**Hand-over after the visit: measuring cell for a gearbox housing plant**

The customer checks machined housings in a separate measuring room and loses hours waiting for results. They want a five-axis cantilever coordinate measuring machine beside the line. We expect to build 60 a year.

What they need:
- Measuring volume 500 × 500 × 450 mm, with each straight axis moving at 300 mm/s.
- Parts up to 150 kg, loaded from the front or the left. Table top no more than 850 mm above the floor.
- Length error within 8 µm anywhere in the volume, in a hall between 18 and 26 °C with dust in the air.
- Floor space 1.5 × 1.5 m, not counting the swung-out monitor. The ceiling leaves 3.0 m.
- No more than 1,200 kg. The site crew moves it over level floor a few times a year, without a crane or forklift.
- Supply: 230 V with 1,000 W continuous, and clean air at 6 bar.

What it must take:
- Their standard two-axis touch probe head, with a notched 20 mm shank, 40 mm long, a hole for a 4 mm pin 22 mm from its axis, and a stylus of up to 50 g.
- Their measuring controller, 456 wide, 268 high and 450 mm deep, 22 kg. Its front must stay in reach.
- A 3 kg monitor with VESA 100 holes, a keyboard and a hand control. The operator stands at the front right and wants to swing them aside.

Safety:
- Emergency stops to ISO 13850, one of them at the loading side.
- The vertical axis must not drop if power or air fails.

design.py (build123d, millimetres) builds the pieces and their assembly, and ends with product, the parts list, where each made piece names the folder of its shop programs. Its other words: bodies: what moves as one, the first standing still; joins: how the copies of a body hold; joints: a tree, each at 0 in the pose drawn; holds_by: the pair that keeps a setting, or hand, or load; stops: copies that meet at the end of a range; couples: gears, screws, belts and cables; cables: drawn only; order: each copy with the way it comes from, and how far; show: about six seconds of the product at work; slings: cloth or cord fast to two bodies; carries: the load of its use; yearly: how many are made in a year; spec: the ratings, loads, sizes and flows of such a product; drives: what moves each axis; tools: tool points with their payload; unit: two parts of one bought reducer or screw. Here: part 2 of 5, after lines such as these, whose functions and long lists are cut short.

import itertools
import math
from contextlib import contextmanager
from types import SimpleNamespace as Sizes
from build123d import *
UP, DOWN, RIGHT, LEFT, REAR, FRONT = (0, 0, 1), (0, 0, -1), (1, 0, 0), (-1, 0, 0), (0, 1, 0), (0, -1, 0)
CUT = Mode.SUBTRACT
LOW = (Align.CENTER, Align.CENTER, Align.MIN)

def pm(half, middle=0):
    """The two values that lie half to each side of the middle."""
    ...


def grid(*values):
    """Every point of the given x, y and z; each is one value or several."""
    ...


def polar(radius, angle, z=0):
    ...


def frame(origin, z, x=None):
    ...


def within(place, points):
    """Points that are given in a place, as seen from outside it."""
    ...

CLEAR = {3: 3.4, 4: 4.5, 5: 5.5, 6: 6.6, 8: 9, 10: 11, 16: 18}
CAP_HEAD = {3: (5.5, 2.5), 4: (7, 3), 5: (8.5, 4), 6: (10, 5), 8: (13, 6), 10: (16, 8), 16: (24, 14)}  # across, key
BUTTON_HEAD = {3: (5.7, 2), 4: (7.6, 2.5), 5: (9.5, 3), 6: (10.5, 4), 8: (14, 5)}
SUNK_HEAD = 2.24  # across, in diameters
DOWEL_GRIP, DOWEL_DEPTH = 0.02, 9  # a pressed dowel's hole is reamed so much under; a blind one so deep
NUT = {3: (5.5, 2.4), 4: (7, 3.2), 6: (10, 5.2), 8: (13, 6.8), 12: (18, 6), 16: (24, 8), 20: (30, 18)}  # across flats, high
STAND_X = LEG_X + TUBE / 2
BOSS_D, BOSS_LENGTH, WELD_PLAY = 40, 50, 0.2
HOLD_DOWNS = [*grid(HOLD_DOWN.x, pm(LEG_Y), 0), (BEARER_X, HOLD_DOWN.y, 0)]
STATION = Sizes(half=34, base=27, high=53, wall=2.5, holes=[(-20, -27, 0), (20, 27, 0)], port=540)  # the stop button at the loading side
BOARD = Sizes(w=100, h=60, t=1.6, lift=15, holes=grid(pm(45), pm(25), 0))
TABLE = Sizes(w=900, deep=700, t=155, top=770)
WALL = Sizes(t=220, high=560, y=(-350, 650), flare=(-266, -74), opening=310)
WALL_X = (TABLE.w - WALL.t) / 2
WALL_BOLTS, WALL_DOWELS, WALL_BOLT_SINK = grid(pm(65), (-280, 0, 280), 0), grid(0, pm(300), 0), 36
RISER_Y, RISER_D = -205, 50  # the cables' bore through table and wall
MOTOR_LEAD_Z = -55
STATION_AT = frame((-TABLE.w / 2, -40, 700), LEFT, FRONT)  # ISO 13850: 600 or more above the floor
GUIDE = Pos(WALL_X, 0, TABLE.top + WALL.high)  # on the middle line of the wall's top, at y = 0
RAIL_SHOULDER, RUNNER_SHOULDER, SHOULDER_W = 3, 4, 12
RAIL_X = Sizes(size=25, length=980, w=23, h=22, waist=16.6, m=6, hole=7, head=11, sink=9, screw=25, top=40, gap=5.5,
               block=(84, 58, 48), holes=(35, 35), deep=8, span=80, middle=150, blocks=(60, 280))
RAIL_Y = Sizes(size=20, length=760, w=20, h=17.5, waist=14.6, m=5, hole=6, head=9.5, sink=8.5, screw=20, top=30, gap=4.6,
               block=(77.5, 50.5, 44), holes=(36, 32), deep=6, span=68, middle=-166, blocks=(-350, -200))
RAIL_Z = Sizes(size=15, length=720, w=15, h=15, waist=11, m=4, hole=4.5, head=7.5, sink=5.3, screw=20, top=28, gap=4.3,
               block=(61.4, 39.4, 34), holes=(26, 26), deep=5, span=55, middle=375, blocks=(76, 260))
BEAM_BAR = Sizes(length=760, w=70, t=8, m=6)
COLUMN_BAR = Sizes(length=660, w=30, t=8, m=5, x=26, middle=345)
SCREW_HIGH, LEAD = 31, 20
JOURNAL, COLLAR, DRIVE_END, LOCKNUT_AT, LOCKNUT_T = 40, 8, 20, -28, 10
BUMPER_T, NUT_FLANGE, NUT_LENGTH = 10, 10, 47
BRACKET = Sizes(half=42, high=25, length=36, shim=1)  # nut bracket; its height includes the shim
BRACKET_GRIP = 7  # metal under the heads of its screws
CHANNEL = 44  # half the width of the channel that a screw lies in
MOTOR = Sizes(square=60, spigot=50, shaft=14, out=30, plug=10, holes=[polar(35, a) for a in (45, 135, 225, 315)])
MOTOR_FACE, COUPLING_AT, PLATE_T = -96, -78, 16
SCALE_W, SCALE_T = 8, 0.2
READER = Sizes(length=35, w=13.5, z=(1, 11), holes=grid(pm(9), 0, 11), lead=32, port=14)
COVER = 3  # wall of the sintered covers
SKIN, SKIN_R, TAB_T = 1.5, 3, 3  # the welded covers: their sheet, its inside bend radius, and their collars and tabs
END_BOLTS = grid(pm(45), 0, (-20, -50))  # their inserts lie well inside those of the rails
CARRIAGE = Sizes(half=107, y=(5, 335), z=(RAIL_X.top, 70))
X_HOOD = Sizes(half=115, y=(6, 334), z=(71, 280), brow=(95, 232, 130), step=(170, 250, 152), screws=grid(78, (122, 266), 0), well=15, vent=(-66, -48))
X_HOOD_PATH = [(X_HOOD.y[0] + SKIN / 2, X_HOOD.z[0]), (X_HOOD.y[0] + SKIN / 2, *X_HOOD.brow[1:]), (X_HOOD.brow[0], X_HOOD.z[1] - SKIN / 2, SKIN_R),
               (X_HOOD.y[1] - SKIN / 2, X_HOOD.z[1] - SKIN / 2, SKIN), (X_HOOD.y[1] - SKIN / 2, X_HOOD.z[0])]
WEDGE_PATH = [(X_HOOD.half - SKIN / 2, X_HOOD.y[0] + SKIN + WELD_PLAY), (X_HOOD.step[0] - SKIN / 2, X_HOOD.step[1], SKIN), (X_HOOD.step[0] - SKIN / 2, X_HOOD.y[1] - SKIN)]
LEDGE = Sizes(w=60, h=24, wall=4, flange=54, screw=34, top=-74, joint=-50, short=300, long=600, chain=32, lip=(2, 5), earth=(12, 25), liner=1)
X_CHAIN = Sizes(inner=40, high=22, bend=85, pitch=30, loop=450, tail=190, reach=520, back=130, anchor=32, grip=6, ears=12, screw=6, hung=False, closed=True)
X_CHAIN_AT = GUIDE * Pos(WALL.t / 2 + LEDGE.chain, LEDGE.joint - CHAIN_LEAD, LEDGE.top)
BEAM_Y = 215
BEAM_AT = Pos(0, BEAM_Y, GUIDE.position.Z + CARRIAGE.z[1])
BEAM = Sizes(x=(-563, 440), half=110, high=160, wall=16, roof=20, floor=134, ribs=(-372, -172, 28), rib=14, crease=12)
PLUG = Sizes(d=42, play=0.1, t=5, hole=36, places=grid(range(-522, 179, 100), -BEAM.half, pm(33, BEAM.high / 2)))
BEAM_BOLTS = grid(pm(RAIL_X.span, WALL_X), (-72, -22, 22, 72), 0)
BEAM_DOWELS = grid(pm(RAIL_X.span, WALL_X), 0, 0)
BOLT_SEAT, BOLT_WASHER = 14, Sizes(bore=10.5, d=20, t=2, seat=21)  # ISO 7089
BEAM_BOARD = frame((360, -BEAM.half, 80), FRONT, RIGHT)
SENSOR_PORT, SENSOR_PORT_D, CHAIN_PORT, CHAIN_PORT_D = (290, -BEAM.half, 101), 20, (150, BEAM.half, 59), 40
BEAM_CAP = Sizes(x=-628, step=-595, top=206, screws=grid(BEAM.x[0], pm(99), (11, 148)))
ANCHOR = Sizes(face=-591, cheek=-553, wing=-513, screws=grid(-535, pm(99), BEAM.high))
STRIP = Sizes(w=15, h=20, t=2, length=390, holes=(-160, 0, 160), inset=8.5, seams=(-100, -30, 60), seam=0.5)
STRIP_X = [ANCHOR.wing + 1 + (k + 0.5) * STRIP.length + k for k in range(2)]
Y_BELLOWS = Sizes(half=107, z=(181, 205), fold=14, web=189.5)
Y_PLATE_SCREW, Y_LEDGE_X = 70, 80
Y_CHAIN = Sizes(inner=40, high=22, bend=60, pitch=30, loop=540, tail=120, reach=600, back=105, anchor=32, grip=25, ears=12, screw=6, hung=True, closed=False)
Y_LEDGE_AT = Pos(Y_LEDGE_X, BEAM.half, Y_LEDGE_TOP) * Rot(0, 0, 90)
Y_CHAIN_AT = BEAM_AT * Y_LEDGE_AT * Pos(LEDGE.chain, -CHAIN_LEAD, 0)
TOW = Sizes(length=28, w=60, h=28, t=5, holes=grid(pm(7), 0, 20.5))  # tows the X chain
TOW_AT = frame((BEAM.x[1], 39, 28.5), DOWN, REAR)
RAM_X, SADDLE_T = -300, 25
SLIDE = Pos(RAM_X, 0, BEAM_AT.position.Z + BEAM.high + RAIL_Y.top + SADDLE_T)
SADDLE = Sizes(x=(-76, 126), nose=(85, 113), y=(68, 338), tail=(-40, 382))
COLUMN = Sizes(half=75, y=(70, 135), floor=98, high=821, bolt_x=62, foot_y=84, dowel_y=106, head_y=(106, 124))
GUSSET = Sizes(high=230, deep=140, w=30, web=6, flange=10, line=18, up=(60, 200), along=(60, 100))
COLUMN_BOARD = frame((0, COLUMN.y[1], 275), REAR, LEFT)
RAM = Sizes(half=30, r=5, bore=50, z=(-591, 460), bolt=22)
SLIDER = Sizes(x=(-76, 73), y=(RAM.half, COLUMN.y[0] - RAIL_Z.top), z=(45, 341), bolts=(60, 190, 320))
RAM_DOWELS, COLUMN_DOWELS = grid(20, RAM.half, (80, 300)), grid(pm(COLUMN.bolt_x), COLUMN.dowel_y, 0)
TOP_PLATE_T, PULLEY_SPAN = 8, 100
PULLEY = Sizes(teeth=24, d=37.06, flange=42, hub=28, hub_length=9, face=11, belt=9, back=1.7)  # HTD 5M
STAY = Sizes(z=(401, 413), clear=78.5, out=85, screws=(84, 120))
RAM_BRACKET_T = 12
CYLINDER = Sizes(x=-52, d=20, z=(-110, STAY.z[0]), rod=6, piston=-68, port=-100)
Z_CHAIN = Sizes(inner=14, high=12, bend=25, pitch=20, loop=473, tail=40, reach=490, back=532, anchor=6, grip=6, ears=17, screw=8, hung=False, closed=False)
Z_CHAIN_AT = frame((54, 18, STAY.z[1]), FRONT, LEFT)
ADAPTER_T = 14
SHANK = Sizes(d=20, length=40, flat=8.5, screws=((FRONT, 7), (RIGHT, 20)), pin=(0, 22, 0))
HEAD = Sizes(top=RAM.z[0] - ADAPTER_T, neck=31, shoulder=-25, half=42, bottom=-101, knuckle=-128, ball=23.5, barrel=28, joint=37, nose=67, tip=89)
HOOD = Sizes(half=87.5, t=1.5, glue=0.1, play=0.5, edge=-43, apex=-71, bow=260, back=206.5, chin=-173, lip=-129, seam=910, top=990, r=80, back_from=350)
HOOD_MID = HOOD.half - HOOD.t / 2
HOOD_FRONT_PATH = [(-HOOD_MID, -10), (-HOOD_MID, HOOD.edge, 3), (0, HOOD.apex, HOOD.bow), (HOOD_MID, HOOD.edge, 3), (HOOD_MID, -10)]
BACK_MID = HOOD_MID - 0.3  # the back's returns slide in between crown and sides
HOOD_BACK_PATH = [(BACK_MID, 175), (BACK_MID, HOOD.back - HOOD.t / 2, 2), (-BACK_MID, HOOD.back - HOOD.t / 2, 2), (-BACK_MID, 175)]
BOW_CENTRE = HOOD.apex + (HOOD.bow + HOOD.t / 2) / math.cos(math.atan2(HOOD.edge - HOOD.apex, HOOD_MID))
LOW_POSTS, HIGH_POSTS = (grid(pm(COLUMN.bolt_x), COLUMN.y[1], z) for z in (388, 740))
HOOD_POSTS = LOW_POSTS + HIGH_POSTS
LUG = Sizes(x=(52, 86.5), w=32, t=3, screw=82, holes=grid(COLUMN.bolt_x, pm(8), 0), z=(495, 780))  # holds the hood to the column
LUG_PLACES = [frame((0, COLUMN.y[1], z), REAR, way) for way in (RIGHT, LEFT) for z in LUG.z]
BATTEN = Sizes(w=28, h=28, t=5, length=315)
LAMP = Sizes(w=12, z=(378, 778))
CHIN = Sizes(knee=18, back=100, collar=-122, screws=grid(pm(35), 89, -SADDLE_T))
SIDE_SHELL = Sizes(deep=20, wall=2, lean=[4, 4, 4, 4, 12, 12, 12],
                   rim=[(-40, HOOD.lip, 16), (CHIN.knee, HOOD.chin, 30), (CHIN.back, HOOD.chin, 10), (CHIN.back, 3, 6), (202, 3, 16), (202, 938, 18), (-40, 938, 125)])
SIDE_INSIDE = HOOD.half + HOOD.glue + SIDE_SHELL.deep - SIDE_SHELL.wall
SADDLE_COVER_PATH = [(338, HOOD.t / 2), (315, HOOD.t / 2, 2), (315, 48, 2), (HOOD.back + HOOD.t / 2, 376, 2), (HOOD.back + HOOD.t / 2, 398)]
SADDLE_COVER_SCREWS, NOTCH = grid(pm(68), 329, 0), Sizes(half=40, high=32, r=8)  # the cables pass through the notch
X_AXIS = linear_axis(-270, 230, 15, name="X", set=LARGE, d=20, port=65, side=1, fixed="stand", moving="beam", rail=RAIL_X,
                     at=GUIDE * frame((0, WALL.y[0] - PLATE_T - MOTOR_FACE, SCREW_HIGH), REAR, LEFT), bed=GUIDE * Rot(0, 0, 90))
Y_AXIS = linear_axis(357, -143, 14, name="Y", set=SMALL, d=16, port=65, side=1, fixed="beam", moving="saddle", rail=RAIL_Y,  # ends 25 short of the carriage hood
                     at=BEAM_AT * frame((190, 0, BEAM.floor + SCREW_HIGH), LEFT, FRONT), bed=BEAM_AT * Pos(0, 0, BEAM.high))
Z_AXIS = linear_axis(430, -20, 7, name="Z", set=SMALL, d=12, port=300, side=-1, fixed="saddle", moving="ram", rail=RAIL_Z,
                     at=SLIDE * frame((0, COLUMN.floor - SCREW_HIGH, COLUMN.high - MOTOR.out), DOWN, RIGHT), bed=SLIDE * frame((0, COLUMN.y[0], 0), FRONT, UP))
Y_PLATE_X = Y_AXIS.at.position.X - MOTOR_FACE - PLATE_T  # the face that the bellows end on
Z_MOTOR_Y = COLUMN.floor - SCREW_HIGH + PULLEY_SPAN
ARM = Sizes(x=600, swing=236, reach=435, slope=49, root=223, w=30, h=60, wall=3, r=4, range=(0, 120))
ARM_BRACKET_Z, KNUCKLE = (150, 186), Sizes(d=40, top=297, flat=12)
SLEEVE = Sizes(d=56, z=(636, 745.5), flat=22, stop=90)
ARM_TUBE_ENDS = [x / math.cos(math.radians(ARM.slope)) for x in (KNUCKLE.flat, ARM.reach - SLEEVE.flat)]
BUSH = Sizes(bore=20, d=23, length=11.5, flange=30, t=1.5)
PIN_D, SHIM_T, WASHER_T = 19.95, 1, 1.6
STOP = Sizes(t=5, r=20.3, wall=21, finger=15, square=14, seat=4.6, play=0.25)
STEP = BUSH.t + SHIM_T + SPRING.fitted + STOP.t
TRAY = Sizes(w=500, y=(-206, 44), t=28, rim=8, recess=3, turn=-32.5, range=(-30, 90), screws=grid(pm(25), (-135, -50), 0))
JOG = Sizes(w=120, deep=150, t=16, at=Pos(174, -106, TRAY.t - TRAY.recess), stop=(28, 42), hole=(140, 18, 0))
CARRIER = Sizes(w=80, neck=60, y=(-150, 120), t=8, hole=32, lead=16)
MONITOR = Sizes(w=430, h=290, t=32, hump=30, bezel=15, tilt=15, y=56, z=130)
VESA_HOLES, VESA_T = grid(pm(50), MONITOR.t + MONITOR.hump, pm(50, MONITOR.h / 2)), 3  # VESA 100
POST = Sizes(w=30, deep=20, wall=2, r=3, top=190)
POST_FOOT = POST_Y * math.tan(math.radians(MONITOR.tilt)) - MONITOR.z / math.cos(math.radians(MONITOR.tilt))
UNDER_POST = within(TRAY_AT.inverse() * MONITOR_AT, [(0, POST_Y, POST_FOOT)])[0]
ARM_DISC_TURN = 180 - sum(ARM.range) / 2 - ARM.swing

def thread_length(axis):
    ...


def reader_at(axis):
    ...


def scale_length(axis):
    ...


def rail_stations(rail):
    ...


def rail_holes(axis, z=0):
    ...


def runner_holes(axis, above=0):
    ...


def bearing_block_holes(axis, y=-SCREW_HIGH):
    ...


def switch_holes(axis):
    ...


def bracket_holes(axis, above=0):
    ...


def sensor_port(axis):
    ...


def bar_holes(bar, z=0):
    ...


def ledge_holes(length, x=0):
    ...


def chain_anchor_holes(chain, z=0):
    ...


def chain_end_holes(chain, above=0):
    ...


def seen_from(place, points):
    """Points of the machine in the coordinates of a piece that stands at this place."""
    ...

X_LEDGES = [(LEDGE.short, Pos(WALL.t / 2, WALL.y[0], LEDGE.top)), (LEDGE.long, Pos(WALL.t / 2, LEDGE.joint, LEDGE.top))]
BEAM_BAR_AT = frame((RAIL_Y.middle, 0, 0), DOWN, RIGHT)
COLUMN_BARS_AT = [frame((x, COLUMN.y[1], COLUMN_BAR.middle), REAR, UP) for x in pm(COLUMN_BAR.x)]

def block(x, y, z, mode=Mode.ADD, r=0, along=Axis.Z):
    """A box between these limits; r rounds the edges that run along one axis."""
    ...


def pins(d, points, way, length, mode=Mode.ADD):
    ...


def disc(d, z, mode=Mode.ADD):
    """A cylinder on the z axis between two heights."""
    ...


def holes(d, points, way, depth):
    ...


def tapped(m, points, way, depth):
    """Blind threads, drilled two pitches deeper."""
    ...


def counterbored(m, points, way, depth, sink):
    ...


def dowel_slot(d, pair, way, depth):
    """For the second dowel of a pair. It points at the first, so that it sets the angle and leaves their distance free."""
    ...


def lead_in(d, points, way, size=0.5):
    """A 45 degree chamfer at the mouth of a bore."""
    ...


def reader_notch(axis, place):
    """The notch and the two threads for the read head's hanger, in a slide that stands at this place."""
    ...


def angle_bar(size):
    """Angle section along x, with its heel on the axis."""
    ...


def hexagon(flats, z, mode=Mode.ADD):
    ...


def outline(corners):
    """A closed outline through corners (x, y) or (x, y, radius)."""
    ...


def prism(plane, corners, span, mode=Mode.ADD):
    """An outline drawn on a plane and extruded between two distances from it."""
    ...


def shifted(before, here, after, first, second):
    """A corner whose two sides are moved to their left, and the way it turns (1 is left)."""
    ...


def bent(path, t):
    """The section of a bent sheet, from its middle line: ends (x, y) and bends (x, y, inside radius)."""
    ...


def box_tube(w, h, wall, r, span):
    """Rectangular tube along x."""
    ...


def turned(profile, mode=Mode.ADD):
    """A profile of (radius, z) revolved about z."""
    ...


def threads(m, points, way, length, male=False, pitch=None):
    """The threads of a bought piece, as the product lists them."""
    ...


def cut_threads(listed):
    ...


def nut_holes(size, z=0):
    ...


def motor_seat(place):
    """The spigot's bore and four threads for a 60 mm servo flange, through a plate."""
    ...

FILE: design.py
def make_carriage():
    low, high = CARRIAGE.z
    roof = SCREW_HIGH + BRACKET.high
    with BuildPart() as carriage:
        block(pm(CARRIAGE.half), CARRIAGE.y, CARRIAGE.z)
        block((RAIL_X.block[2] / 2 - RAIL_X.span, -CHANNEL), CARRIAGE.y, (low - RUNNER_SHOULDER, low))
        block(pm(CHANNEL), CARRIAGE.y, (low, roof), CUT)
        counterbored(6, seen_from(GUIDE, runner_holes(X_AXIS, high - low)), DOWN, high - low, 11.5)
        counterbored(5, seen_from(GUIDE, bracket_holes(X_AXIS, high - roof)), DOWN, high - roof, high - roof - BRACKET_GRIP)
        holes(10, seen_from(GUIDE, within(BEAM_AT, BEAM_BOLTS)), DOWN, high - low)
        holes(8 - DOWEL_GRIP, seen_from(GUIDE, within(BEAM_AT, BEAM_DOWELS)), DOWN, high - low)
        reader_notch(X_AXIS, GUIDE)
    return carriage.part


def make_carriage_hood():
    roof = (X_HOOD.z[1] - SKIN, X_HOOD.z[1])
    with BuildPart() as hood:
        prism(Plane.YZ, bent(X_HOOD_PATH, SKIN), pm(X_HOOD.half))
        block(X_HOOD.vent, pm(BEAM.half - 6, BEAM_Y), roof, CUT, 3)  # over the motor plate
        for x, y, _ in X_HOOD.screws:
            block(pm(X_HOOD.well, x), pm(X_HOOD.well, y), roof, CUT, 3)
    return hood.part


def make_hood_gable(side):
    """The right one (1) stands on the wedge; the left one (-1) ends at the beam."""
    back, low = (X_HOOD.y[1], X_HOOD.step[2]) if side > 0 else (BEAM_Y - BEAM.half - 2, X_HOOD.z[0])
    with BuildPart() as gable:
        prism(Plane.YZ, bent(X_HOOD_PATH, SKIN)[len(X_HOOD_PATH):], (side * X_HOOD.half, side * (X_HOOD.half - SKIN)))
        block(pm(X_HOOD.half), (0, back), (low, X_HOOD.z[1]), Mode.INTERSECT)
    return gable.part


def make_wedge_top():
    (out, corner, top), front, back = X_HOOD.step, X_HOOD.y[0] + SKIN, X_HOOD.y[1] - SKIN
    with BuildPart() as plate:
        prism(Plane.XY, [(X_HOOD.half - SKIN, front), (X_HOOD.half, front), (out, corner), (out, back), (X_HOOD.half - SKIN, back)], (top - SKIN, top))
    return plate.part


def make_wedge_wall():
    with BuildPart() as wall:
        prism(Plane.XY, bent(WEDGE_PATH, SKIN), (X_HOOD.z[0], X_HOOD.step[2] - SKIN))
    return wall.part


def make_hood_tab():
    with BuildPart() as tab:
        block((-X_HOOD.well, X_HOOD.half - SKIN - X_HOOD.screws[0][0]), pm(X_HOOD.well), (0, TAB_T), r=1)
        disc(CLEAR[6], (0, TAB_T), CUT)  # wide for M5, as the hood is welded
    return tab.part


def make_tow_angle():
    with BuildPart() as angle:
        angle_bar(TOW)
        holes(CLEAR[5], TOW.holes, REAR, TOW.t)
        holes(4, seen_from(BEAM_AT * TOW_AT, within(X_CHAIN_AT, chain_end_holes(X_CHAIN))), UP, TOW.t)
    return angle.part


# ---------------------------------------------------------------- made pieces: beam
def beam_room():
    """What the core leaves free: four bays, joined through the windows of three ribs."""
    side, low, high = BEAM.half - BEAM.wall, BEAM.wall, BEAM.high - BEAM.roof
    cheek, under = CHANNEL + 14, BEAM.floor - BEAM.wall
    with BuildPart() as room:
        prism(Plane.YZ, [(-side, low, 8), (side, low, 8), (side, high, 8), (cheek, high, 8), (cheek, under, 10), (-cheek, under, 10), (-cheek, high, 8), (-side, high, 8)], BEAM.x)
        for x in BEAM.ribs:
            block(pm(BEAM.rib / 2, x), pm(BEAM.half), (0, BEAM.high), CUT)
        fillet([e for f in room.faces().filter_by(Axis.X).sort_by(Axis.X)[1:-1] for e in f.edges()], 5)
        for x in BEAM.ribs:
            block(pm(BEAM.rib / 2, x), pm(side - 20), (low + 14, under - 10), r=25, along=Axis.X)
    return room.part


def strip_places():
    return [BEAM_AT * Pos(x, side * BEAM.half, BEAM.high) * Rot(0, 0, 90 + 90 * side) for side in (-1, 1) for x in STRIP_X]


def make_beam():
    def here(points):
        return seen_from(BEAM_AT, points)

    datum = -RAIL_Y.span - RAIL_Y.w / 2
    with BuildPart() as beam:
        block(BEAM.x, pm(BEAM.half), (0, BEAM.high))
        block(pm(RAIL_Y.length / 2, RAIL_Y.middle), (datum - SHOULDER_W, datum), (BEAM.high, BEAM.high + RAIL_SHOULDER))
        add(beam_room(), mode=CUT)
        block(BEAM.x, pm(CHANNEL), (BEAM.floor, BEAM.high), CUT)
        block(BEAM.x, pm(1, -BEAM.half), (0, BEAM.crease), CUT)
        # front: core holes and their plugs' seats, the board, the sensors' leads
        holes(PLUG.hole, PLUG.places, REAR, BEAM.wall)
        holes(PLUG.d, PLUG.places, REAR, PLUG.t)
        tapped(3, within(BEAM_BOARD, BOARD.holes), REAR, 8)
        holes(SENSOR_PORT_D, [SENSOR_PORT], REAR, BEAM.wall)
        # top: rails, strips, motor plate, hood, anchor
        tapped(5, here(rail_holes(Y_AXIS)), DOWN, 12.5)
        tapped(4, here([p for place in strip_places() for p in within(place, grid(STRIP.holes, STRIP.inset, 0))]), DOWN, 10)
        tapped(5, grid(Y_PLATE_X + PLATE_T / 2, pm(Y_PLATE_SCREW), BEAM.high) + ANCHOR.screws, DOWN, 12.5)
        tapped(5, [(x + WALL_X, y - BEAM_Y, BEAM.high) for x, y, _ in X_HOOD.screws], DOWN, 12.5)
        # channel: bearing blocks, switches, their leads
        holes(6, here(bearing_block_holes(Y_AXIS)), DOWN, BEAM.wall)
        tapped(3, here(switch_holes(Y_AXIS)), DOWN, 7)
        holes(25, here(sensor_port(Y_AXIS)), DOWN, BEAM.wall)
        # root: eight bolts, reached and spot-faced through the roof, and two dowels
        holes(22, within(Pos(0, 0, BEAM.high), BEAM_BOLTS), DOWN, BEAM.high / 2)
        holes(BOLT_WASHER.seat, within(Pos(0, 0, BOLT_SEAT), BEAM_BOLTS), UP, BEAM.wall)
        holes(CLEAR[10], BEAM_BOLTS, UP, BOLT_SEAT)
        holes(8, BEAM_DOWELS[:1], UP, BEAM.wall)
        dowel_slot(8, BEAM_DOWELS, UP, BEAM.wall)
        # underside: balancing bar, the X read head's lead
        tapped(BEAM_BAR.m, within(BEAM_BAR_AT, bar_holes(BEAM_BAR)), UP, 10)
        holes(READER.port, here(within(reader_at(X_AXIS), [(READER.lead, 0, CARRIAGE.z[1])])), UP, BEAM.wall)
        # ends: cap and tow angle
        tapped(5, BEAM_CAP.screws, RIGHT, 12)
        tapped(5, within(TOW_AT, TOW.holes), LEFT, 11)
        # rear: ledge, the cables' way out
        holes(6, within(Y_LEDGE_AT, ledge_holes(LEDGE.long)), FRONT, BEAM.wall)
        holes(CHAIN_PORT_D, [CHAIN_PORT], FRONT, BEAM.wall)
    return beam.part


def make_beam_plug():
    with BuildPart() as plug:
        disc(PLUG.d - PLUG.play, (-PLUG.t, 0))
        chamfer(plug.edges().sort_by(Axis.Z)[-1], 1)
    return plug.part


def make_bellows_strip():
    with BuildPart() as strip:
        angle_bar(STRIP)
        holes(CLEAR[4], grid(STRIP.holes, STRIP.inset, 0), UP, STRIP.t)
        for x in STRIP.seams:
            prism(Plane.XY, [(x - STRIP.seam, 0), (x + STRIP.seam, 0), (x, STRIP.seam)], (0, STRIP.h), CUT)
    return strip.part


def make_y_motor_plate():
    """In the frame of the Y screw set, with the motor's face at z = 0."""
    seat, top = BEAM.high - BEAM.floor - SCREW_HIGH, Y_BELLOWS.z[1] - BEAM.floor - SCREW_HIGH
    half, tongue = BEAM.half - 2, CHANNEL - 10
    with BuildPart() as plate:
        prism(Plane.XY, [(-half, seat), (-tongue, seat, 7), (-tongue, 1 - SCREW_HIGH, 3), (tongue, 1 - SCREW_HIGH, 3), (tongue, seat, 7), (half, seat), (half, top, 3), (-half, top, 3)], (0, PLATE_T))
        motor_seat(Pos(0, 0, 0))
        counterbored(5, grid(pm(Y_PLATE_SCREW), top, PLATE_T / 2), FRONT, top - seat, top - seat - 30)
    return plate.part


def make_beam_cap():
    end, mouth = BEAM_CAP.x, BEAM.x[0]
    with BuildPart() as cap:
        prism(Plane.XZ, [(end, 0), (mouth - 1, 0), (mouth - 1, BEAM.high - 1), (BEAM_CAP.step - 1, BEAM.high - 1), (BEAM_CAP.step - 1, BEAM_CAP.top), (end, BEAM_CAP.top)], pm(BEAM.half))
        fillet(cap.faces().sort_by(Axis.X)[0].edges(), 6)
        block((end + COVER, mouth), pm(BEAM.half - COVER), (COVER, BEAM.high - 1 - COVER), CUT, 3, Axis.X)
        block((end + COVER, BEAM_CAP.step - 1 - COVER), pm(BEAM.half - COVER), (BEAM.high - 10, BEAM_CAP.top - COVER), CUT, 3, Axis.X)
        pins(18, BEAM_CAP.screws, LEFT, mouth - end - COVER)
        counterbored(5, within(Pos(end - mouth, 0, 0), BEAM_CAP.screws), RIGHT, mouth - end, mouth - end - 6)
    return cap.part


def make_bellows_anchor():
    """A pocket, open at the top, that the outer bellows closes into."""
    inner, floor = Y_BELLOWS.half + 0.5, BEAM.high + 6
    with BuildPart() as anchor:
        block((BEAM_CAP.step, ANCHOR.cheek), pm(BEAM.half), (BEAM.high, BEAM_CAP.top))
        block((ANCHOR.cheek, ANCHOR.wing), pm(BEAM.half), (BEAM.high, BEAM.high + STRIP.h))
        block((ANCHOR.face, ANCHOR.wing), pm(inner), (floor, BEAM_CAP.top), CUT)
        block((ANCHOR.cheek, ANCHOR.wing), pm(92), (BEAM.high, floor), CUT)  # clears the rails
        holes(CLEAR[5], ANCHOR.screws, UP, 6)
    return anchor.part


# ---------------------------------------------------------------- made pieces: Z slide
def gusset_places():
    return [Pos(x - GUSSET.line, COLUMN.y[1], 0) for x in pm(COLUMN.bolt_x)]


def make_saddle():
    (left, right), (front, back), (nose_x, nose_y), (tail_x, tail_y) = SADDLE.x, SADDLE.y, SADDLE.nose, SADDLE.tail
    with BuildPart() as saddle:
        prism(Plane.XY, [(left, front, 3), (nose_x, front, 3), (nose_x, nose_y, 12), (right, nose_y), (right, back, 3),
                         (tail_x, back, 12), (tail_x, tail_y, 5), (left, tail_y, 5)], (-SADDLE_T, 0))
        block(SADDLE.x, (nose_y, BEAM_Y - RAIL_Y.span - RAIL_Y.block[2] / 2), (-SADDLE_T - RUNNER_SHOULDER, -SADDLE_T))
        counterbored(5, seen_from(SLIDE, runner_holes(Y_AXIS, SADDLE_T)), DOWN, SADDLE_T, 10)
        counterbored(5, seen_from(SLIDE, bracket_holes(Y_AXIS, SADDLE_T)), DOWN, SADDLE_T, SADDLE_T - BRACKET_GRIP)
        counterbored(4, seen_from(SLIDE, within(Y_CHAIN_AT, chain_end_holes(Y_CHAIN, SADDLE_T))), DOWN, SADDLE_T, 9)
        holes(CLEAR[8], grid(pm(COLUMN.bolt_x), COLUMN.foot_y, 0), DOWN, SADDLE_T)
        holes(6, COLUMN_DOWELS[:1], DOWN, SADDLE_T)
        dowel_slot(6, COLUMN_DOWELS, DOWN, DOWEL_DEPTH)
        reader_notch(Y_AXIS, SLIDE)
        tapped(6, grid(pm(COLUMN.bolt_x), [COLUMN.y[1] + y for y in GUSSET.along], 0), DOWN, 12)
        tapped(4, SADDLE_COVER_SCREWS, DOWN, 10)
        tapped(5, CHIN.screws, UP, 12)
    return saddle.part


def column_section():
    """The profile's outline and its three cells."""
    half, (front, back) = COLUMN.half, COLUMN.y
    datum = -RAIL_Z.span - RAIL_Z.w / 2
    rim = [(-half, front - RAIL_SHOULDER), (datum, front - RAIL_SHOULDER), (datum, front), (-CHANNEL, front), (-CHANNEL, COLUMN.floor), (CHANNEL, COLUMN.floor),
           (CHANNEL, front), (half, front), (half, back), (-half, back)]
    cells = [[(x0, COLUMN.floor + 13), (x1, COLUMN.floor + 13), (x1, back - 8), (x0, back - 8)] for x0, x1 in ((-52, -22), (-15, 15), (22, 52))]
    return rim, cells


def make_column():
    def here(points):
        return seen_from(SLIDE, points)

    rim, cells = column_section()
    with BuildPart() as column:
        prism(Plane.XY, rim, (0, COLUMN.high))
        for cell in cells:
            prism(Plane.XY, cell, (0, COLUMN.high), CUT)
        tapped(4, here(rail_holes(Z_AXIS)), REAR, 12)
        holes(6, here(bearing_block_holes(Z_AXIS)), REAR, 13)
        holes(3, here(switch_holes(Z_AXIS)), REAR, 13)
        holes(22, here(sensor_port(Z_AXIS)), REAR, COLUMN.y[1] - COLUMN.floor)
        tapped(8, grid(pm(COLUMN.bolt_x), COLUMN.foot_y, 0), UP, 18)
        holes(6 - DOWEL_GRIP, COLUMN_DOWELS, UP, DOWEL_DEPTH)
        tapped(6, grid(pm(COLUMN.bolt_x), COLUMN.head_y, COLUMN.high), DOWN, 14)
        tapped(6, grid(pm(COLUMN.bolt_x), COLUMN.y[1], GUSSET.up), FRONT, 12)
        tapped(5, HOOD_POSTS + [p for at in LUG_PLACES for p in within(at, LUG.holes)], FRONT, 10)
        holes(3, within(COLUMN_BOARD, BOARD.holes), FRONT, 8)
        holes(COLUMN_BAR.m, [p for at in COLUMN_BARS_AT for p in within(at, bar_holes(COLUMN_BAR))], FRONT, 8)
        for side in (-1, 1):
            tapped(5, grid(side * COLUMN.half, STAY.screws, sum(STAY.z) / 2), (-side, 0, 0), 12)
    return column.part


def make_gusset():
    g = GUSSET
    with BuildPart() as gusset:
        prism(Plane.YZ, [(0, 0), (g.deep, 0), (g.deep, 2 * g.flange), (2 * g.flange, g.high), (0, g.high)], (0, g.w))
        block((g.web, g.w), (g.flange, 2 * g.deep), (g.flange, 2 * g.high), CUT, 12, Axis.X)
        holes(CLEAR[6], grid(g.line, 0, g.up), REAR, g.flange)
        holes(CLEAR[6], grid(g.line, g.along, 0), UP, g.flange)
    return gusset.part


def make_z_motor_plate():
    half = COLUMN.half
    with BuildPart() as plate:
        prism(Plane.XY, [(-half, COLUMN.floor - 2, 3), (half, COLUMN.floor - 2, 3), (half, COLUMN.y[1], 10), (34, Z_MOTOR_Y + 33, 6), (-34, Z_MOTOR_Y + 33, 6), (-half, COLUMN.y[1], 10)], (0, TOP_PLATE_T))
        motor_seat(Pos(0, Z_MOTOR_Y, 0))
        holes(7.5, grid(pm(COLUMN.bolt_x), COLUMN.head_y, 0), UP, TOP_PLATE_T)  # wide, to tighten the belt
    return plate.part


def make_slider():
    t = SLIDER.y[1] - SLIDER.y[0]
    with BuildPart() as slider:
        block(SLIDER.x, SLIDER.y, SLIDER.z)
        block((SLIDER.x[0], -RAIL_Z.span - RAIL_Z.block[2] / 2), (SLIDER.y[1], SLIDER.y[1] + RUNNER_SHOULDER), SLIDER.z)
        reader_notch(Z_AXIS, SLIDE)
        holes(6 - DOWEL_GRIP, RAM_DOWELS, REAR, t)
        counterbored(4, seen_from(SLIDE, runner_holes(Z_AXIS, t)), REAR, t, 4.3)
        counterbored(5, seen_from(SLIDE, bracket_holes(Z_AXIS, t)), REAR, t, t - BRACKET_GRIP)
        counterbored(5, grid(pm(RAM.bolt), SLIDER.y[1], SLIDER.bolts), FRONT, t, t - BRACKET_GRIP)
    return slider.part


def make_ram():
    with BuildPart() as ram:
        block(pm(RAM.half), pm(RAM.half), RAM.z, r=RAM.r)
        disc(RAM.bore, RAM.z, CUT)
        tapped(5, grid(pm(RAM.bolt), pm(RAM.bolt), RAM.z[0]), UP, 14)
        tapped(5, grid(pm(RAM.bolt), pm(RAM.bolt), RAM.z[1]), DOWN, 14)
        tapped(5, grid(pm(RAM.bolt), RAM.half, SLIDER.bolts), FRONT, 11)
        holes(6, RAM_DOWELS[:1], FRONT, DOWEL_DEPTH)
        dowel_slot(6, RAM_DOWELS, FRONT, DOWEL_DEPTH)
        holes(CLEAR[6], [(RAM.half, 0, HEAD.top + SHANK.screws[1][1])], LEFT, RAM.half)  # for the head's upper set screw
    return ram.part


def make_ram_bracket():
    """On the ram's top: the cylinder lifts it on the left, the chain hangs from it on the right."""
    h, t = RAM.half, RAM_BRACKET_T
    ears = seen_from(Pos(0, 0, RAM.z[1]), within(Z_CHAIN_AT, chain_end_holes(Z_CHAIN)))
    face = ears[0][1]
    with BuildPart() as bracket:
        prism(Plane.XY, [(CYLINDER.x - 12, -12, 8), (-h, face), (77, face), (77, face + 16, 3), (h, face + 16, 7), (h, h, 5), (-h, h), (CYLINDER.x - 12, 12, 8)], (0, t))
        disc(25, (0, t), CUT)
        holes(CLEAR[5], grid(pm(RAM.bolt), pm(RAM.bolt), 0), UP, t)
        holes(CLEAR[6], [(CYLINDER.x, 0, 0)], UP, t)
        tapped(4, ears, REAR, 10)
    return bracket.part


def stay(side, front, inner):
    """A flat arm on the column's side that reaches round the slider."""
    near, far, back, t = side * COLUMN.half, side * STAY.out, RAM.half - 2, STAY.z[1] - STAY.z[0]
    clear, edge = side * STAY.clear, COLUMN.y[0] + 2
    prism(Plane.XY, [(side * inner, front), (far, front, 5), (far, COLUMN.y[1] - 5), (near, COLUMN.y[1] - 5), (near, edge + 4), (clear, edge, 3.5),
                     (clear, back, 3.5), (side * inner, back)], (0, t))
    counterbored(5, grid(far, STAY.screws, t / 2), (-side, 0, 0), STAY.out - COLUMN.half, 4.5)


def make_cylinder_stay():
    with BuildPart() as arm:
        stay(-1, -16, RAM.half + 6)
        holes(16.5, [(CYLINDER.x, 0, 0)], UP, STAY.z[1] - STAY.z[0])
    return arm.part


def make_chain_stay():
    with BuildPart() as arm:
        stay(1, Z_CHAIN_AT.position.Y, RAM.half + 2)
        holes(4, seen_from(Pos(0, 0, STAY.z[0]), within(Z_CHAIN_AT, chain_anchor_holes(Z_CHAIN))), REAR, 10)
    return arm.part


def make_head_adapter():
    with BuildPart() as adapter:
        block(pm(RAM.half), pm(RAM.half), (0, ADAPTER_T), r=RAM.r)
        disc(RAM.bore - 0.5, (ADAPTER_T, SHANK.length))  # a spigot in the ram
        disc(SHANK.d, (0, SHANK.length), CUT)  # H7, for the head's shank
        lead_in(SHANK.d, [(0, 0, 0)], UP)
        counterbored(5, grid(pm(RAM.bolt), pm(RAM.bolt), 0), UP, ADAPTER_T, 6)
        holes(4 - DOWEL_GRIP, [SHANK.pin], UP, DOWEL_DEPTH)
        for way, z in SHANK.screws:
            holes(5, [(0, 0, z)], way, RAM.half)
    return adapter.part


# ---------------------------------------------------------------- made pieces: Z hood
def make_hood_front():
    with BuildPart() as front:
        prism(Plane.XY, bent(HOOD_FRONT_PATH, HOOD.t), (HOOD.lip, HOOD.seam))
        block(pm(LAMP.w / 2), (HOOD.apex, HOOD.edge), LAMP.z, CUT)
    return front.part


def make_hood_back():
    with BuildPart() as back:
        prism(Plane.XY, bent(HOOD_BACK_PATH, HOOD.t), (HOOD.back_from, HOOD.seam))
        holes(CLEAR[5], HOOD_POSTS, REAR, HOOD.back)
        for z in range(780, 861, 16):
            block(pm(45), pm(5, HOOD.back), pm(3, z), CUT, 2, Axis.Y)  # vents behind the motor
    return back.part


def bowed(inset, z, back, r=0):
    """A length of the hood's bowed section, less an inset; r rounds the top of its front."""
    radius = HOOD.bow + HOOD.t - inset
    with BuildPart() as body:
        side = Face(outline([(BOW_CENTRE, z[0]), (BOW_CENTRE + radius, z[0]), (BOW_CENTRE + radius, z[1], r), (BOW_CENTRE, z[1])]))
        revolve(Plane.YZ * side, Axis((0, BOW_CENTRE, 0), UP))
        block(pm(HOOD.half - inset), (HOOD.apex - 10, back - inset), z, Mode.INTERSECT, 3.5)
    return body.part


def hood_spigot(z, back, play):
    """A rim that slips into the sheet panels, with its corners cut back from their bends."""
    with BuildPart() as rim:
        add(bowed(HOOD.t + play, z, back))
        holes(6, grid(pm(HOOD_MID), HOOD.edge, z[0]), UP, z[1] - z[0])
    return rim.part


def make_hood_crown():  # a piece of its own above the rolled front
    wall, low = COVER + 0.8, HOOD.seam - 30
    with BuildPart() as crown:
        add(bowed(0, (HOOD.seam, HOOD.top), HOOD.back, HOOD.r - 1))
        add(hood_spigot((low, HOOD.seam), 0, HOOD.glue))
        add(hood_spigot((low, HOOD.seam), HOOD.back, HOOD.play + HOOD_MID - BACK_MID))
        block(pm(HOOD.half), (HOOD_FRONT_PATH[0][1] + 0.5, HOOD_BACK_PATH[0][1] - 0.5), (low, HOOD.seam))
        add(bowed(wall, (low, HOOD.top - wall), HOOD.back, HOOD.r - wall), mode=CUT)
    return crown.part


def chin_body(inset, top):
    lean = inset * 0.35
    with BuildPart() as body:
        add(bowed(inset + 0.2, (HOOD.chin, top), CHIN.back))
        prism(Plane.YZ, [(HOOD.apex, HOOD.lip - 2 + inset), (HOOD.edge + lean, HOOD.lip - 2 + inset), (CHIN.knee + lean, HOOD.chin + inset), (HOOD.back, HOOD.chin + inset),
                         (HOOD.back, HOOD.chin - 5), (HOOD.apex, HOOD.chin - 5)], pm(HOOD.half), CUT)
    return body.part


def make_hood_chin():
    with BuildPart() as chin:
        add(chin_body(0, HOOD.lip - 0.3))
        add(hood_spigot((HOOD.lip - 0.3, CHIN.collar), CHIN.back, HOOD.play))
        with BuildPart(mode=CUT):
            add(chin_body(COVER + 1.5, CHIN.collar + 5))
            block(pm(RAM.half + 7), pm(RAM.half + 7), (HOOD.chin, CHIN.collar + 5), CUT, 8)  # a collar round the ram
        block(pm(HOOD.half - 5), (CHIN.back - COVER - 1, CHIN.back - 0.2), (HOOD.lip - 5, -SADDLE_T))
        pins(16, CHIN.screws, DOWN, -SADDLE_T - HOOD.chin)
        counterbored(5, [(x, y, HOOD.chin) for x, y, _ in CHIN.screws], UP, -SADDLE_T - HOOD.chin, -SADDLE_T - HOOD.chin - 6)
        block(pm(RAM.half + 2), pm(RAM.half + 2), (HOOD.chin, CHIN.collar), CUT, RAM.r + 1)
    return chin.part


def make_ram_wiper():
    with BuildPart() as wiper:
        block(pm(RAM.half + 7), pm(RAM.half + 7), (0, 3), r=8)
        block(pm(RAM.half + 0.1), pm(RAM.half + 0.1), (0, 3), CUT, RAM.r)  # only its nap touches, so that it does not drag
    return wiper.part


def shell_section(shell, height, inset):
    """A formed shell's outline at a height above its rim, inset square to its walls."""
    moves = [lean * height / shell.deep + inset * math.hypot(1, lean / shell.deep) for lean in shell.lean]
    corners = []
    for k, corner in enumerate(shell.rim):
        y, z, turn = shifted(shell.rim[k - 1], corner, shell.rim[(k + 1) % len(moves)], moves[k - 1], moves[k])
        corners.append((y, z, corner[2] - turn * (moves[k - 1] + moves[k]) / 2))
    return Plane.YZ.offset(height) * Face(outline(corners))


def shell_body(shell, side, inset, low):
    """A shell's outside, or with an inset the room in it; side 1 is the right one, -1 its mirror image."""
    with BuildPart() as body:
        loft([shell_section(shell, h, inset) for h in (low, shell.deep - inset)], ruled=True)
        fillet(body.faces().sort_by(Axis.X)[-1].edges(), 2 * shell.wall - inset)
        if side < 0:
            mirror(about=Plane.YZ, mode=Mode.REPLACE)
    return body.part


def make_shell(shell, side):
    """A shallow tray with its rim at x = 0."""
    with BuildPart() as tray:
        add(shell_body(shell, side, 0, 0))
        add(shell_body(shell, side, shell.wall, -1), mode=CUT)
    return tray.part


def make_saddle_cover():
    half = HOOD.half + SIDE_SHELL.deep - 1
    heel, _, knee, neck, _ = (Vector(0, *corner[:2]) for corner in SADDLE_COVER_PATH)
    slope = (neck - knee).normalized()
    with BuildPart() as cover:
        prism(Plane.YZ, bent(SADDLE_COVER_PATH, HOOD.t), pm(half))
        with Locations(*[Pos(x, 0, 0) * frame(neck - slope * 12, slope, RIGHT) for x in pm(half)]):  # its top flange is narrower than the hood
            Box(54, 40, 50, align=LOW, mode=CUT)
        holes(CLEAR[5], SADDLE_COVER_SCREWS, UP, HOOD.t)
        holes(CLEAR[6], LOW_POSTS, REAR, HOOD.back)
        block(pm(NOTCH.half), (knee.Y - HOOD.t, heel.Y), pm(NOTCH.high), CUT, NOTCH.r, Axis.Y)
    return cover.part


def make_hood_lug():
    with BuildPart() as lug:
        block(LUG.x, pm(LUG.w / 2), (0, LUG.t), r=3)
        block((LUG.screw - 4, LUG.screw + 10), pm(CLEAR[4] / 2), (0, LUG.t), CUT, 2)  # takes up the width of the formed sides
        holes(CLEAR[6], LUG.holes, UP, LUG.t)  # wide for M5, to set the hood's height
    return lug.part

def make_hood_batten():
    with BuildPart() as batten:
        angle_bar(BATTEN)
        holes(4, grid(pm((LUG.z[1] - LUG.z[0]) / 2), SIDE_INSIDE - LUG.screw, 0), UP, BATTEN.t)
    return batten.part


# ---------------------------------------------------------------- made pieces: monitor arm
def bush_seat(high):
    disc(BUSH.d, (0, high), CUT)  # H7; the rolled bushes bring their own oversize
    lead_in(BUSH.d, [(0, 0, STEP)], UP)
    lead_in(BUSH.d, [(0, 0, high)], DOWN)


def make_arm_bracket():
    high = ARM_BRACKET_Z[1] - ARM_BRACKET_Z[0]
    with BuildPart() as bracket:
        block((STAND_X - ARM.x, 0), pm(KNUCKLE.d / 2), (0, high))
        disc(KNUCKLE.d, (0, high))
        block(pm(STOP.wall), pm(KNUCKLE.d), (0, STEP), CUT)
        bush_seat(high)
    return bracket.part


def pivot_pin(housing, turn=0):
    """The pin under z = 0 that runs in two bushes, with the stop disc's square and thread at its end."""
    r, shoulder = PIN_D / 2, housing[0] + STOP.t - housing[1] - BUSH.t
    turned([(0, shoulder), (r - 0.5, shoulder), (r, shoulder + 0.5), (r, 0), (0, 0)])
    prism(Plane.XY, [(*polar(STOP.square / math.sqrt(2), turn + a)[:2], 1.5) for a in range(45, 360, 90)], (shoulder - STOP.seat, shoulder))
    tapped(6, [(0, 0, shoulder - STOP.seat)], UP, 12)


def make_arm_knuckle():
    high = KNUCKLE.top - ARM_BRACKET_Z[1] - BUSH.t
    with BuildPart() as knuckle:
        turned([(0, 0), (KNUCKLE.d / 2, 0), (KNUCKLE.d / 2, high - 1), (KNUCKLE.d / 2 - 1, high), (0, high)])
        pivot_pin(ARM_BRACKET_Z, ARM_DISC_TURN)
        block((KNUCKLE.flat, KNUCKLE.d), pm(KNUCKLE.d), (0, high), CUT)
    return knuckle.part


def make_arm_tube():
    """Along x, from where its middle line meets the lower pivot's axis; both ends are mitred upright."""
    (start, end), lean = ARM_TUBE_ENDS, ARM.h * math.tan(math.radians(ARM.slope))
    with BuildPart() as tube:
        box_tube(ARM.w, ARM.h, ARM.wall, ARM.r, (start - lean, end + lean))
        prism(Plane.XZ, [(start - lean, -ARM.h), (end - lean, -ARM.h), (end + lean, ARM.h), (start + lean, ARM.h)], pm(ARM.w), Mode.INTERSECT)
    return tube.part


def make_arm_sleeve():
    high = SLEEVE.z[1] - SLEEVE.z[0]
    with BuildPart() as sleeve:
        disc(SLEEVE.d, (0, high))
        chamfer(sleeve.edges().filter_by(GeomType.CIRCLE), 0.5)
        block((-SLEEVE.d, -SLEEVE.flat), pm(SLEEVE.d), (0, high), CUT)
        block(pm(SLEEVE.d), (-SLEEVE.d, STOP.wall), (0, STEP), CUT)
        bush_seat(high)
    return sleeve.part


def make_tray_pin():
    r, head = (CARRIER.hole - 2 * WELD_PLAY) / 2, CARRIER.t - 3
    with BuildPart() as pin:
        pivot_pin(SLEEVE.z)
        turned([(0, 0), (r, 0), (r, head - 1), (r - 1, head), (0, head)])
    return pin.part


def make_stop_disc():
    finger = [(0, 0, 0), (STOP.wall - 2, 0, 0), (STOP.wall, 6, 0), (STOP.wall, STOP.finger, 1), (0, STOP.finger, 0)]
    with BuildPart() as stop:
        disc(2 * STOP.r, (0, STOP.t))
        for side in (-1, 1):
            prism(Plane.XY.rotated((0, 0, side * (ARM.range[1] - ARM.range[0]) / 2)), [(x, side * y, r) for x, y, r in finger], (0, STOP.t))
        block(pm((STOP.square + STOP.play) / 2), pm((STOP.square + STOP.play) / 2), (0, STOP.t), CUT, 1)
    return stop.part


def make_tray_carrier():
    half, (front, back), neck = CARRIER.w / 2, CARRIER.y, CARRIER.neck / 2
    with BuildPart() as carrier:
        prism(Plane.XY, [(-half, front, 8), (half, front, 8), (half, TRAY.y[1] - 15, 8), (neck, TRAY.y[1] + 10, 8), (neck, back, 5),
                         (-neck, back, 5), (-neck, TRAY.y[1] + 10, 8), (-half, TRAY.y[1] - 15, 8)], (-CARRIER.t, 0))
        disc(CARRIER.hole, (-CARRIER.t, 0), CUT)
        holes(CARRIER.lead, [UNDER_POST], DOWN, CARRIER.t)  # the lead runs up the post
        holes(CLEAR[6], TRAY.screws, DOWN, CARRIER.t)
    return carrier.part


def make_monitor_post():
    """Along z, in the monitor's frame; its foot is mitred to stand on the carrier."""
    lean = POST.deep * math.tan(math.radians(MONITOR.tilt))
    with BuildPart() as post:
        block(pm(POST.w / 2), pm(POST.deep / 2), (POST_FOOT - lean, POST.top), r=POST.r)
        block(pm(POST.w / 2 - POST.wall), pm(POST.deep / 2 - POST.wall), (POST_FOOT - lean, POST.top), CUT, POST.r - POST.wall)
        prism(Plane.YZ, [(-POST.deep, POST_FOOT - lean), (POST.deep, POST_FOOT + lean), (POST.deep, POST.top), (-POST.deep, POST.top)], pm(POST.w), Mode.INTERSECT)
    return post.part


def make_monitor_plate():
    y = MONITOR.t + MONITOR.hump
    with BuildPart() as plate:
        block(pm(60), (y, y + VESA_T), pm(60, MONITOR.h / 2), r=8, along=Axis.Y)
        holes(CLEAR[4], VESA_HOLES, REAR, VESA_T)  # VESA 100
    return plate.part


def make_tray():
    with BuildPart() as tray:
        block(pm(TRAY.w / 2), TRAY.y, (0, TRAY.t), r=6)
        block(pm(TRAY.w / 2 - TRAY.rim), (TRAY.y[0] + TRAY.rim, TRAY.y[1] - TRAY.rim), (TRAY.t - TRAY.recess, TRAY.t), CUT, 11)
        tapped(6, TRAY.screws, UP, 16)
        disc(CARRIER.hole + 12, (0, 4), CUT)  # clears the pin's weld
        holes(CARRIER.lead, [JOG.hole], UP, TRAY.t)  # for the jog box's lead
    return tray.part


# ---------------------------------------------------------------- bought pieces: granite, lapped to order, with bonded inserts
TABLE_INSERTS = [
    *threads(8, grid(range(-400, 101, 100), range(-300, 301, 100), 0), DOWN, 20),  # M8 fixture grid
    *threads(16, within(Pos(0, 0, -TABLE.t), HOLD_DOWNS), UP, 30),
    *threads(4, within(Pos(0, 0, -TABLE.top) * STATION_AT, STATION.holes), RIGHT, 10),
]
WALL_INSERTS = [
    *threads(16, within(Pos(0, 0, -WALL.high), WALL_BOLTS), UP, 45),
    *threads(6, seen_from(GUIDE, rail_holes(X_AXIS) + bearing_block_holes(X_AXIS)), DOWN, 16),
    *threads(3, seen_from(GUIDE, switch_holes(X_AXIS)), DOWN, 8),
    *threads(8, within(Pos(0, WALL.y[0], 0), END_BOLTS), REAR, 16),
    *threads(8, within(Pos(0, WALL.y[1], 0), END_BOLTS), FRONT, 16),
    *threads(6, [p for length, at in X_LEDGES for p in within(at, ledge_holes(length))], LEFT, 14),
]


def make_table():
    with BuildPart() as table:
        block(pm(TABLE.w / 2), pm(TABLE.deep / 2), (-TABLE.t, 0))
        chamfer(table.edges(), 2)
        holes(55, [(0, -TABLE.deep / 2, -90)], REAR, TABLE.deep)  # for a lifting bar; with the wall on, a second sling goes through the wall's opening
        counterbored(16, within(Pos(WALL_X, 0, -TABLE.t), WALL_BOLTS), UP, TABLE.t, WALL_BOLT_SINK)
        holes(16.1, within(Pos(WALL_X, 0, 0), WALL_DOWELS), DOWN, 30)  # the dowels are set in epoxy
        holes(RISER_D, [(WALL_X, RISER_Y, 0)], DOWN, TABLE.t)
        cut_threads(TABLE_INSERTS)
    return table.part


def make_wall():
    (front, back), datum = WALL.y, RAIL_X.w / 2 - RAIL_X.span
    with BuildPart() as wall:
        prism(Plane.YZ, [(front, -WALL.high), (-front, -WALL.high), (-front, WALL.flare[0]), (back, WALL.flare[1]), (back, 0), (front, 0)], pm(WALL.t / 2))
        holes(WALL.opening, [(-WALL.t / 2, 0, -WALL.high / 2)], RIGHT, WALL.t)
        chamfer([e for f in wall.faces().filter_by(Axis.X) for e in f.edges()], 2)
        block((datum, datum + SHOULDER_W), pm(RAIL_X.length / 2, RAIL_X.middle), (0, RAIL_SHOULDER))
        holes(16, within(Pos(0, 0, -WALL.high), WALL_DOWELS), UP, 32)
        holes(RISER_D, [(0, RISER_Y, 0)], DOWN, WALL.high)
        holes(20, [(0, front, MOTOR_LEAD_Z)], REAR, RISER_Y - front)
        block((0, WALL.t / 2), pm(27, RISER_Y), (LEDGE.top - LEDGE.h - 7, LEDGE.top - 1), CUT, 8, Axis.X)  # to the ledge
        cut_threads(WALL_INSERTS)
    return wall.part


# ---------------------------------------------------------------- bought pieces: fasteners
def make_cap_screw(m, length):
    head, key = CAP_HEAD[m]
    with BuildPart() as screw:
        disc(m, (-length, 0))
        disc(head, (0, m))
        hexagon(key, (0.45 * m, m), CUT)
    return screw.part


def make_button_screw(m, length):
    head, key = BUTTON_HEAD[m]
    with BuildPart() as screw:
        with BuildSketch(Plane.XZ):
            with BuildLine():
                Polyline((0.65 * key, 0.55 * m), (0, 0.55 * m), (0, -length), (m / 2, -length), (m / 2, 0), (head / 2, 0))
                RadiusArc((0.65 * key, 0.55 * m), (head / 2, 0), 0.6 * head)
            make_face()
        revolve(axis=Axis.Z)
        hexagon(key, (0.2 * m, m), CUT)
    return screw.part


def make_sunk_screw(m, length):
    with BuildPart() as screw:
        turned([(0, -length), (m / 2, -length), (m / 2, -0.62 * m), (SUNK_HEAD * m / 2, 0), (0, 0)])
        hexagon(BUTTON_HEAD[m][1], (-0.4 * m, 0), CUT)
    return screw.part


def make_set_screw(m, length):
    with BuildPart() as screw:
        turned([(0, -length), (0.2 * m, -length), (m / 2, 0.3 * m - length), (m / 2, 0), (0, 0)])
        hexagon(m / 2, (-m / 2, 0), CUT)
    return screw.part


def make_nut(m):
    with BuildPart() as nut:
        hexagon(NUT[m][0], (0, NUT[m][1]))
        disc(m, (0, NUT[m][1]), CUT)
    return nut.part


def make_lock_nut(m):
    flats, high = NUT[m]
    with BuildPart() as nut:
        add(make_nut(m))
        turned([(m / 2, high), (0.47 * flats, high), (0.4 * flats, m + 1), (m / 2, m + 1)])  # holds the nylon ring
    return nut.part


def make_panel_stud():
    with BuildPart() as stud:
        disc(4, (0, 10))
        chamfer(stud.edges().sort_by(Axis.Z)[-1], 0.45)
    return stud.part


def make_dowel(d, length):
    with BuildPart() as dowel:
        disc(d, (0, length))
        chamfer(dowel.edges().filter_by(GeomType.CIRCLE), d / 10)
    return dowel.part


def standoff_threads(m, length, stud):
    return threads(m, [(0, 0, 0)], DOWN, stud, male=True) + threads(m, [(0, 0, length)], DOWN, 2 * m)


def make_standoff(m, length, stud, flats):
    with BuildPart() as standoff:
        hexagon(flats, (0, length))
        disc(m, (-stud, 0))
        cut_threads(standoff_threads(m, length, stud))
    return standoff.part


def make_ring(bore, outside, length):
    with BuildPart() as ring:
        disc(outside, (0, length))
        disc(bore, (0, length), CUT)
    return ring.part


def make_circlip(size):
    (lug, width, gap), inner = size.clip, size.groove / 2
    with BuildPart() as clip:
        pins(2 * inner + 1.6 * width, [(0, 0.2 * width, 0)], UP, 1)
        block(pm(gap / 2 + 3), (-inner - lug, 0), (0, 1))
        disc(2 * (inner + lug), (0, 1), Mode.INTERSECT)
        disc(size.groove, (0, 1), CUT)
        block(pm(gap / 2), (-inner - lug, 0), (0, 1), CUT)
        holes(1.5, grid(pm(gap / 2 + 1.5), -inner - 1, 0), UP, 1)
    return clip.part


# ---------------------------------------------------------------- bought pieces: guides and drives
def rail_section(rail, play=0):
    w, n, h = rail.w / 2 + play, rail.waist / 2 + play, rail.h
    half = [(w, -play), (w, h * 0.45), (n, h * 0.58), (n, h * 0.68), (w, h * 0.8), (w, h * 0.95 + play), (w - h * 0.05, h + play)]
    return half + [(-y, z) for y, z in half[::-1]]


def make_rail(rail):
    with BuildPart() as bar:
        prism(Plane.YZ, rail_section(rail), pm(rail.length / 2))
        holes(rail.hole, grid(rail_stations(rail), 0, rail.h), DOWN, rail.h)
        holes(rail.head, grid(rail_stations(rail), 0, rail.h), DOWN, rail.sink)
    return bar.part


def runner_threads(rail):
    return threads(rail.m, grid(pm(rail.holes[0] / 2), pm(rail.holes[1] / 2), rail.top), DOWN, rail.deep)


def make_runner(rail):
    length, steel, width = rail.block
    with BuildPart() as runner:
        block(pm(steel / 2), pm(width / 2), (rail.gap, rail.top))
        chamfer(runner.edges().filter_by(Axis.X).group_by(Axis.Z)[-1], 0.6)
        block(pm(length / 2), pm(width / 2 - 0.7), (rail.gap, rail.top - 1.5))  # end caps and wipers
        prism(Plane.YZ, rail_section(rail, 0.05), pm(length), CUT)
        cut_threads(runner_threads(rail))
    return runner.part


def ball_screw_threads(axis):
    return (threads(axis.d, [(0, 0, COLLAR)], UP, thread_length(axis) - COLLAR, male=True, pitch=LEAD)
            + threads(axis.set.journal, [(0, 0, -JOURNAL)], UP, JOURNAL + LOCKNUT_AT + 2, male=True, pitch=1))


def make_ball_screw(axis):
    size, length = axis.set, thread_length(axis)
    with BuildPart() as screw:
        disc(axis.d, (COLLAR, length))
        disc(size.collar, (0, COLLAR))  # a full shoulder for the fixed bearings
        disc(size.journal, (-JOURNAL, length + size.wide))
        disc(size.groove, (length + size.wide, length + size.wide + 1.1))
        disc(size.journal, (length + size.wide + 1.1, length + size.wide + 4))
        disc(size.end, (-JOURNAL - DRIVE_END, -JOURNAL))
        ends = screw.edges().filter_by(GeomType.CIRCLE).sort_by(Axis.Z)
        chamfer([ends[0], ends[-1]], 0.5)
    return screw.part


def grease_port(axis):
    """In the flange's open face, where a nozzle reaches it along the screw."""
    return (axis.set.circle / 2, 0, -NUT_FLANGE)


def ball_nut_threads(axis):
    return threads(axis.d, [(0, 0, -NUT_FLANGE)], UP, NUT_LENGTH, pitch=LEAD) + threads(6, [grease_port(axis)], UP, 7)


def make_ball_nut(axis):
    size = axis.set
    with BuildPart() as nut:
        disc(size.flange[0], (-NUT_FLANGE, 0))
        block(pm(size.flange[0]), pm(size.flange[1] / 2), (-NUT_FLANGE, 0), Mode.INTERSECT)
        disc(size.nut - 0.04, (0, NUT_LENGTH - NUT_FLANGE))
        chamfer(nut.edges().filter_by(GeomType.CIRCLE).sort_by(Axis.Z)[-1], 0.8)
        holes(CLEAR[size.m], nut_holes(size), DOWN, NUT_FLANGE)
        cut_threads(ball_nut_threads(axis))
    return nut.part


def make_grease_nipple():
    with BuildPart() as nipple:
        hexagon(7, (0, 3))
        disc(6, (-6, 0))
        disc(1.5, (-6, 3), CUT)
        lead_in(1.5, [(0, 0, 3)], DOWN, 1.75)
    return nipple.part


def make_locknut(size):
    with BuildPart() as nut:
        disc(size.locknut, (0, LOCKNUT_T))
        block(pm(size.locknut), pm(size.locknut / 2 - 1), (0, LOCKNUT_T), Mode.INTERSECT)
        disc(size.journal, (0, LOCKNUT_T), CUT)
    return nut.part


def make_coupling(size):
    """Two slit clamp hubs and a disc pack."""
    with BuildPart() as coupling:  # one solid, without its two clamp screws
        turned([(MOTOR.shaft / 2, 0), (17, 0), (17, 12), (13, 12), (13, 14), (17, 14), (17, 21), (13, 21), (13, 23), (17, 23), (17, 35),
                (size.end / 2, 35), (size.end / 2, 17), (MOTOR.shaft / 2, 17)])
        for z in ((0, 12), (23, 35)):
            block(pm(0.6), (0, 17), z, CUT)
            holes(5.5, [(17, 11, sum(z) / 2)], LEFT, 11)
    return coupling.part


def make_servo(length):
    """Its flange lies at z = 0, its shaft points along +z, its one socket along -z."""
    half = MOTOR.square / 2
    with BuildPart() as case:
        block(pm(half), pm(half), (22 - length, 0), r=3)
        for x, y, _ in MOTOR.holes:
            block(pm(6, x), pm(6, y), (-length, -8), CUT, 3)
        disc(54, (-length, 22 - length))  # encoder
        disc(18, (-length - MOTOR.plug, -length))
        disc(MOTOR.spigot - 0.04, (0, 3))
        holes(CLEAR[5], MOTOR.holes, DOWN, 8)
        disc(MOTOR.shaft + 0.1, (10 - length, 3), CUT)
        disc(31, (29.9 - length, -14.9), CUT)
    return case.part


def make_rotor(length):
    with BuildPart() as rotor:
        disc(MOTOR.shaft, (11 - length, MOTOR.out))
        chamfer(rotor.edges().sort_by(Axis.Z)[-1], 0.5)
        disc(30, (30 - length, -15))
    return rotor.part


def make_pulley(bore):
    teeth = PULLEY.hub_length + 1
    with BuildPart() as pulley:
        disc(PULLEY.d, (teeth, teeth + PULLEY.face))
        holes(3.2, [polar(PULLEY.d / 2 - 0.6, k * 360 / PULLEY.teeth, teeth) for k in range(PULLEY.teeth)], UP, PULLEY.face)
        disc(PULLEY.hub, (0, PULLEY.hub_length))
        block(pm(0.6), (0, PULLEY.hub), (0, PULLEY.hub_length), CUT)  # the clamp hub's slit; its screw is left out
        pins(PULLEY.flange, grid(0, 0, (teeth - 1, teeth + PULLEY.face)), UP, 1)
        disc(bore, (0, teeth + PULLEY.face + 1), CUT)
    return pulley.part


def make_belt():
    with BuildPart() as belt:
        with BuildSketch():
            SlotCenterToCenter(PULLEY_SPAN, PULLEY.d + 2 * PULLEY.back, rotation=90)
            SlotCenterToCenter(PULLEY_SPAN, PULLEY.d, rotation=90, mode=CUT)
            with Locations(*grid(pm(PULLEY.d / 2 - 0.5), range(-35, 36, 5))):  # teeth on the free runs only
                Circle(1.5)
        extrude(amount=PULLEY.belt)
    return belt.part


def make_scale(axis):
    with BuildPart() as tape:
        block(pm(scale_length(axis) / 2), pm(SCALE_W / 2), (0, SCALE_T))
    return tape.part


READER_THREADS = threads(3, READER.holes, DOWN, 6)


def make_read_head():
    with BuildPart() as head:
        block(pm(READER.length / 2), pm(READER.w / 2), READER.z, r=1.5)
        cut_threads(READER_THREADS)
    return head.part
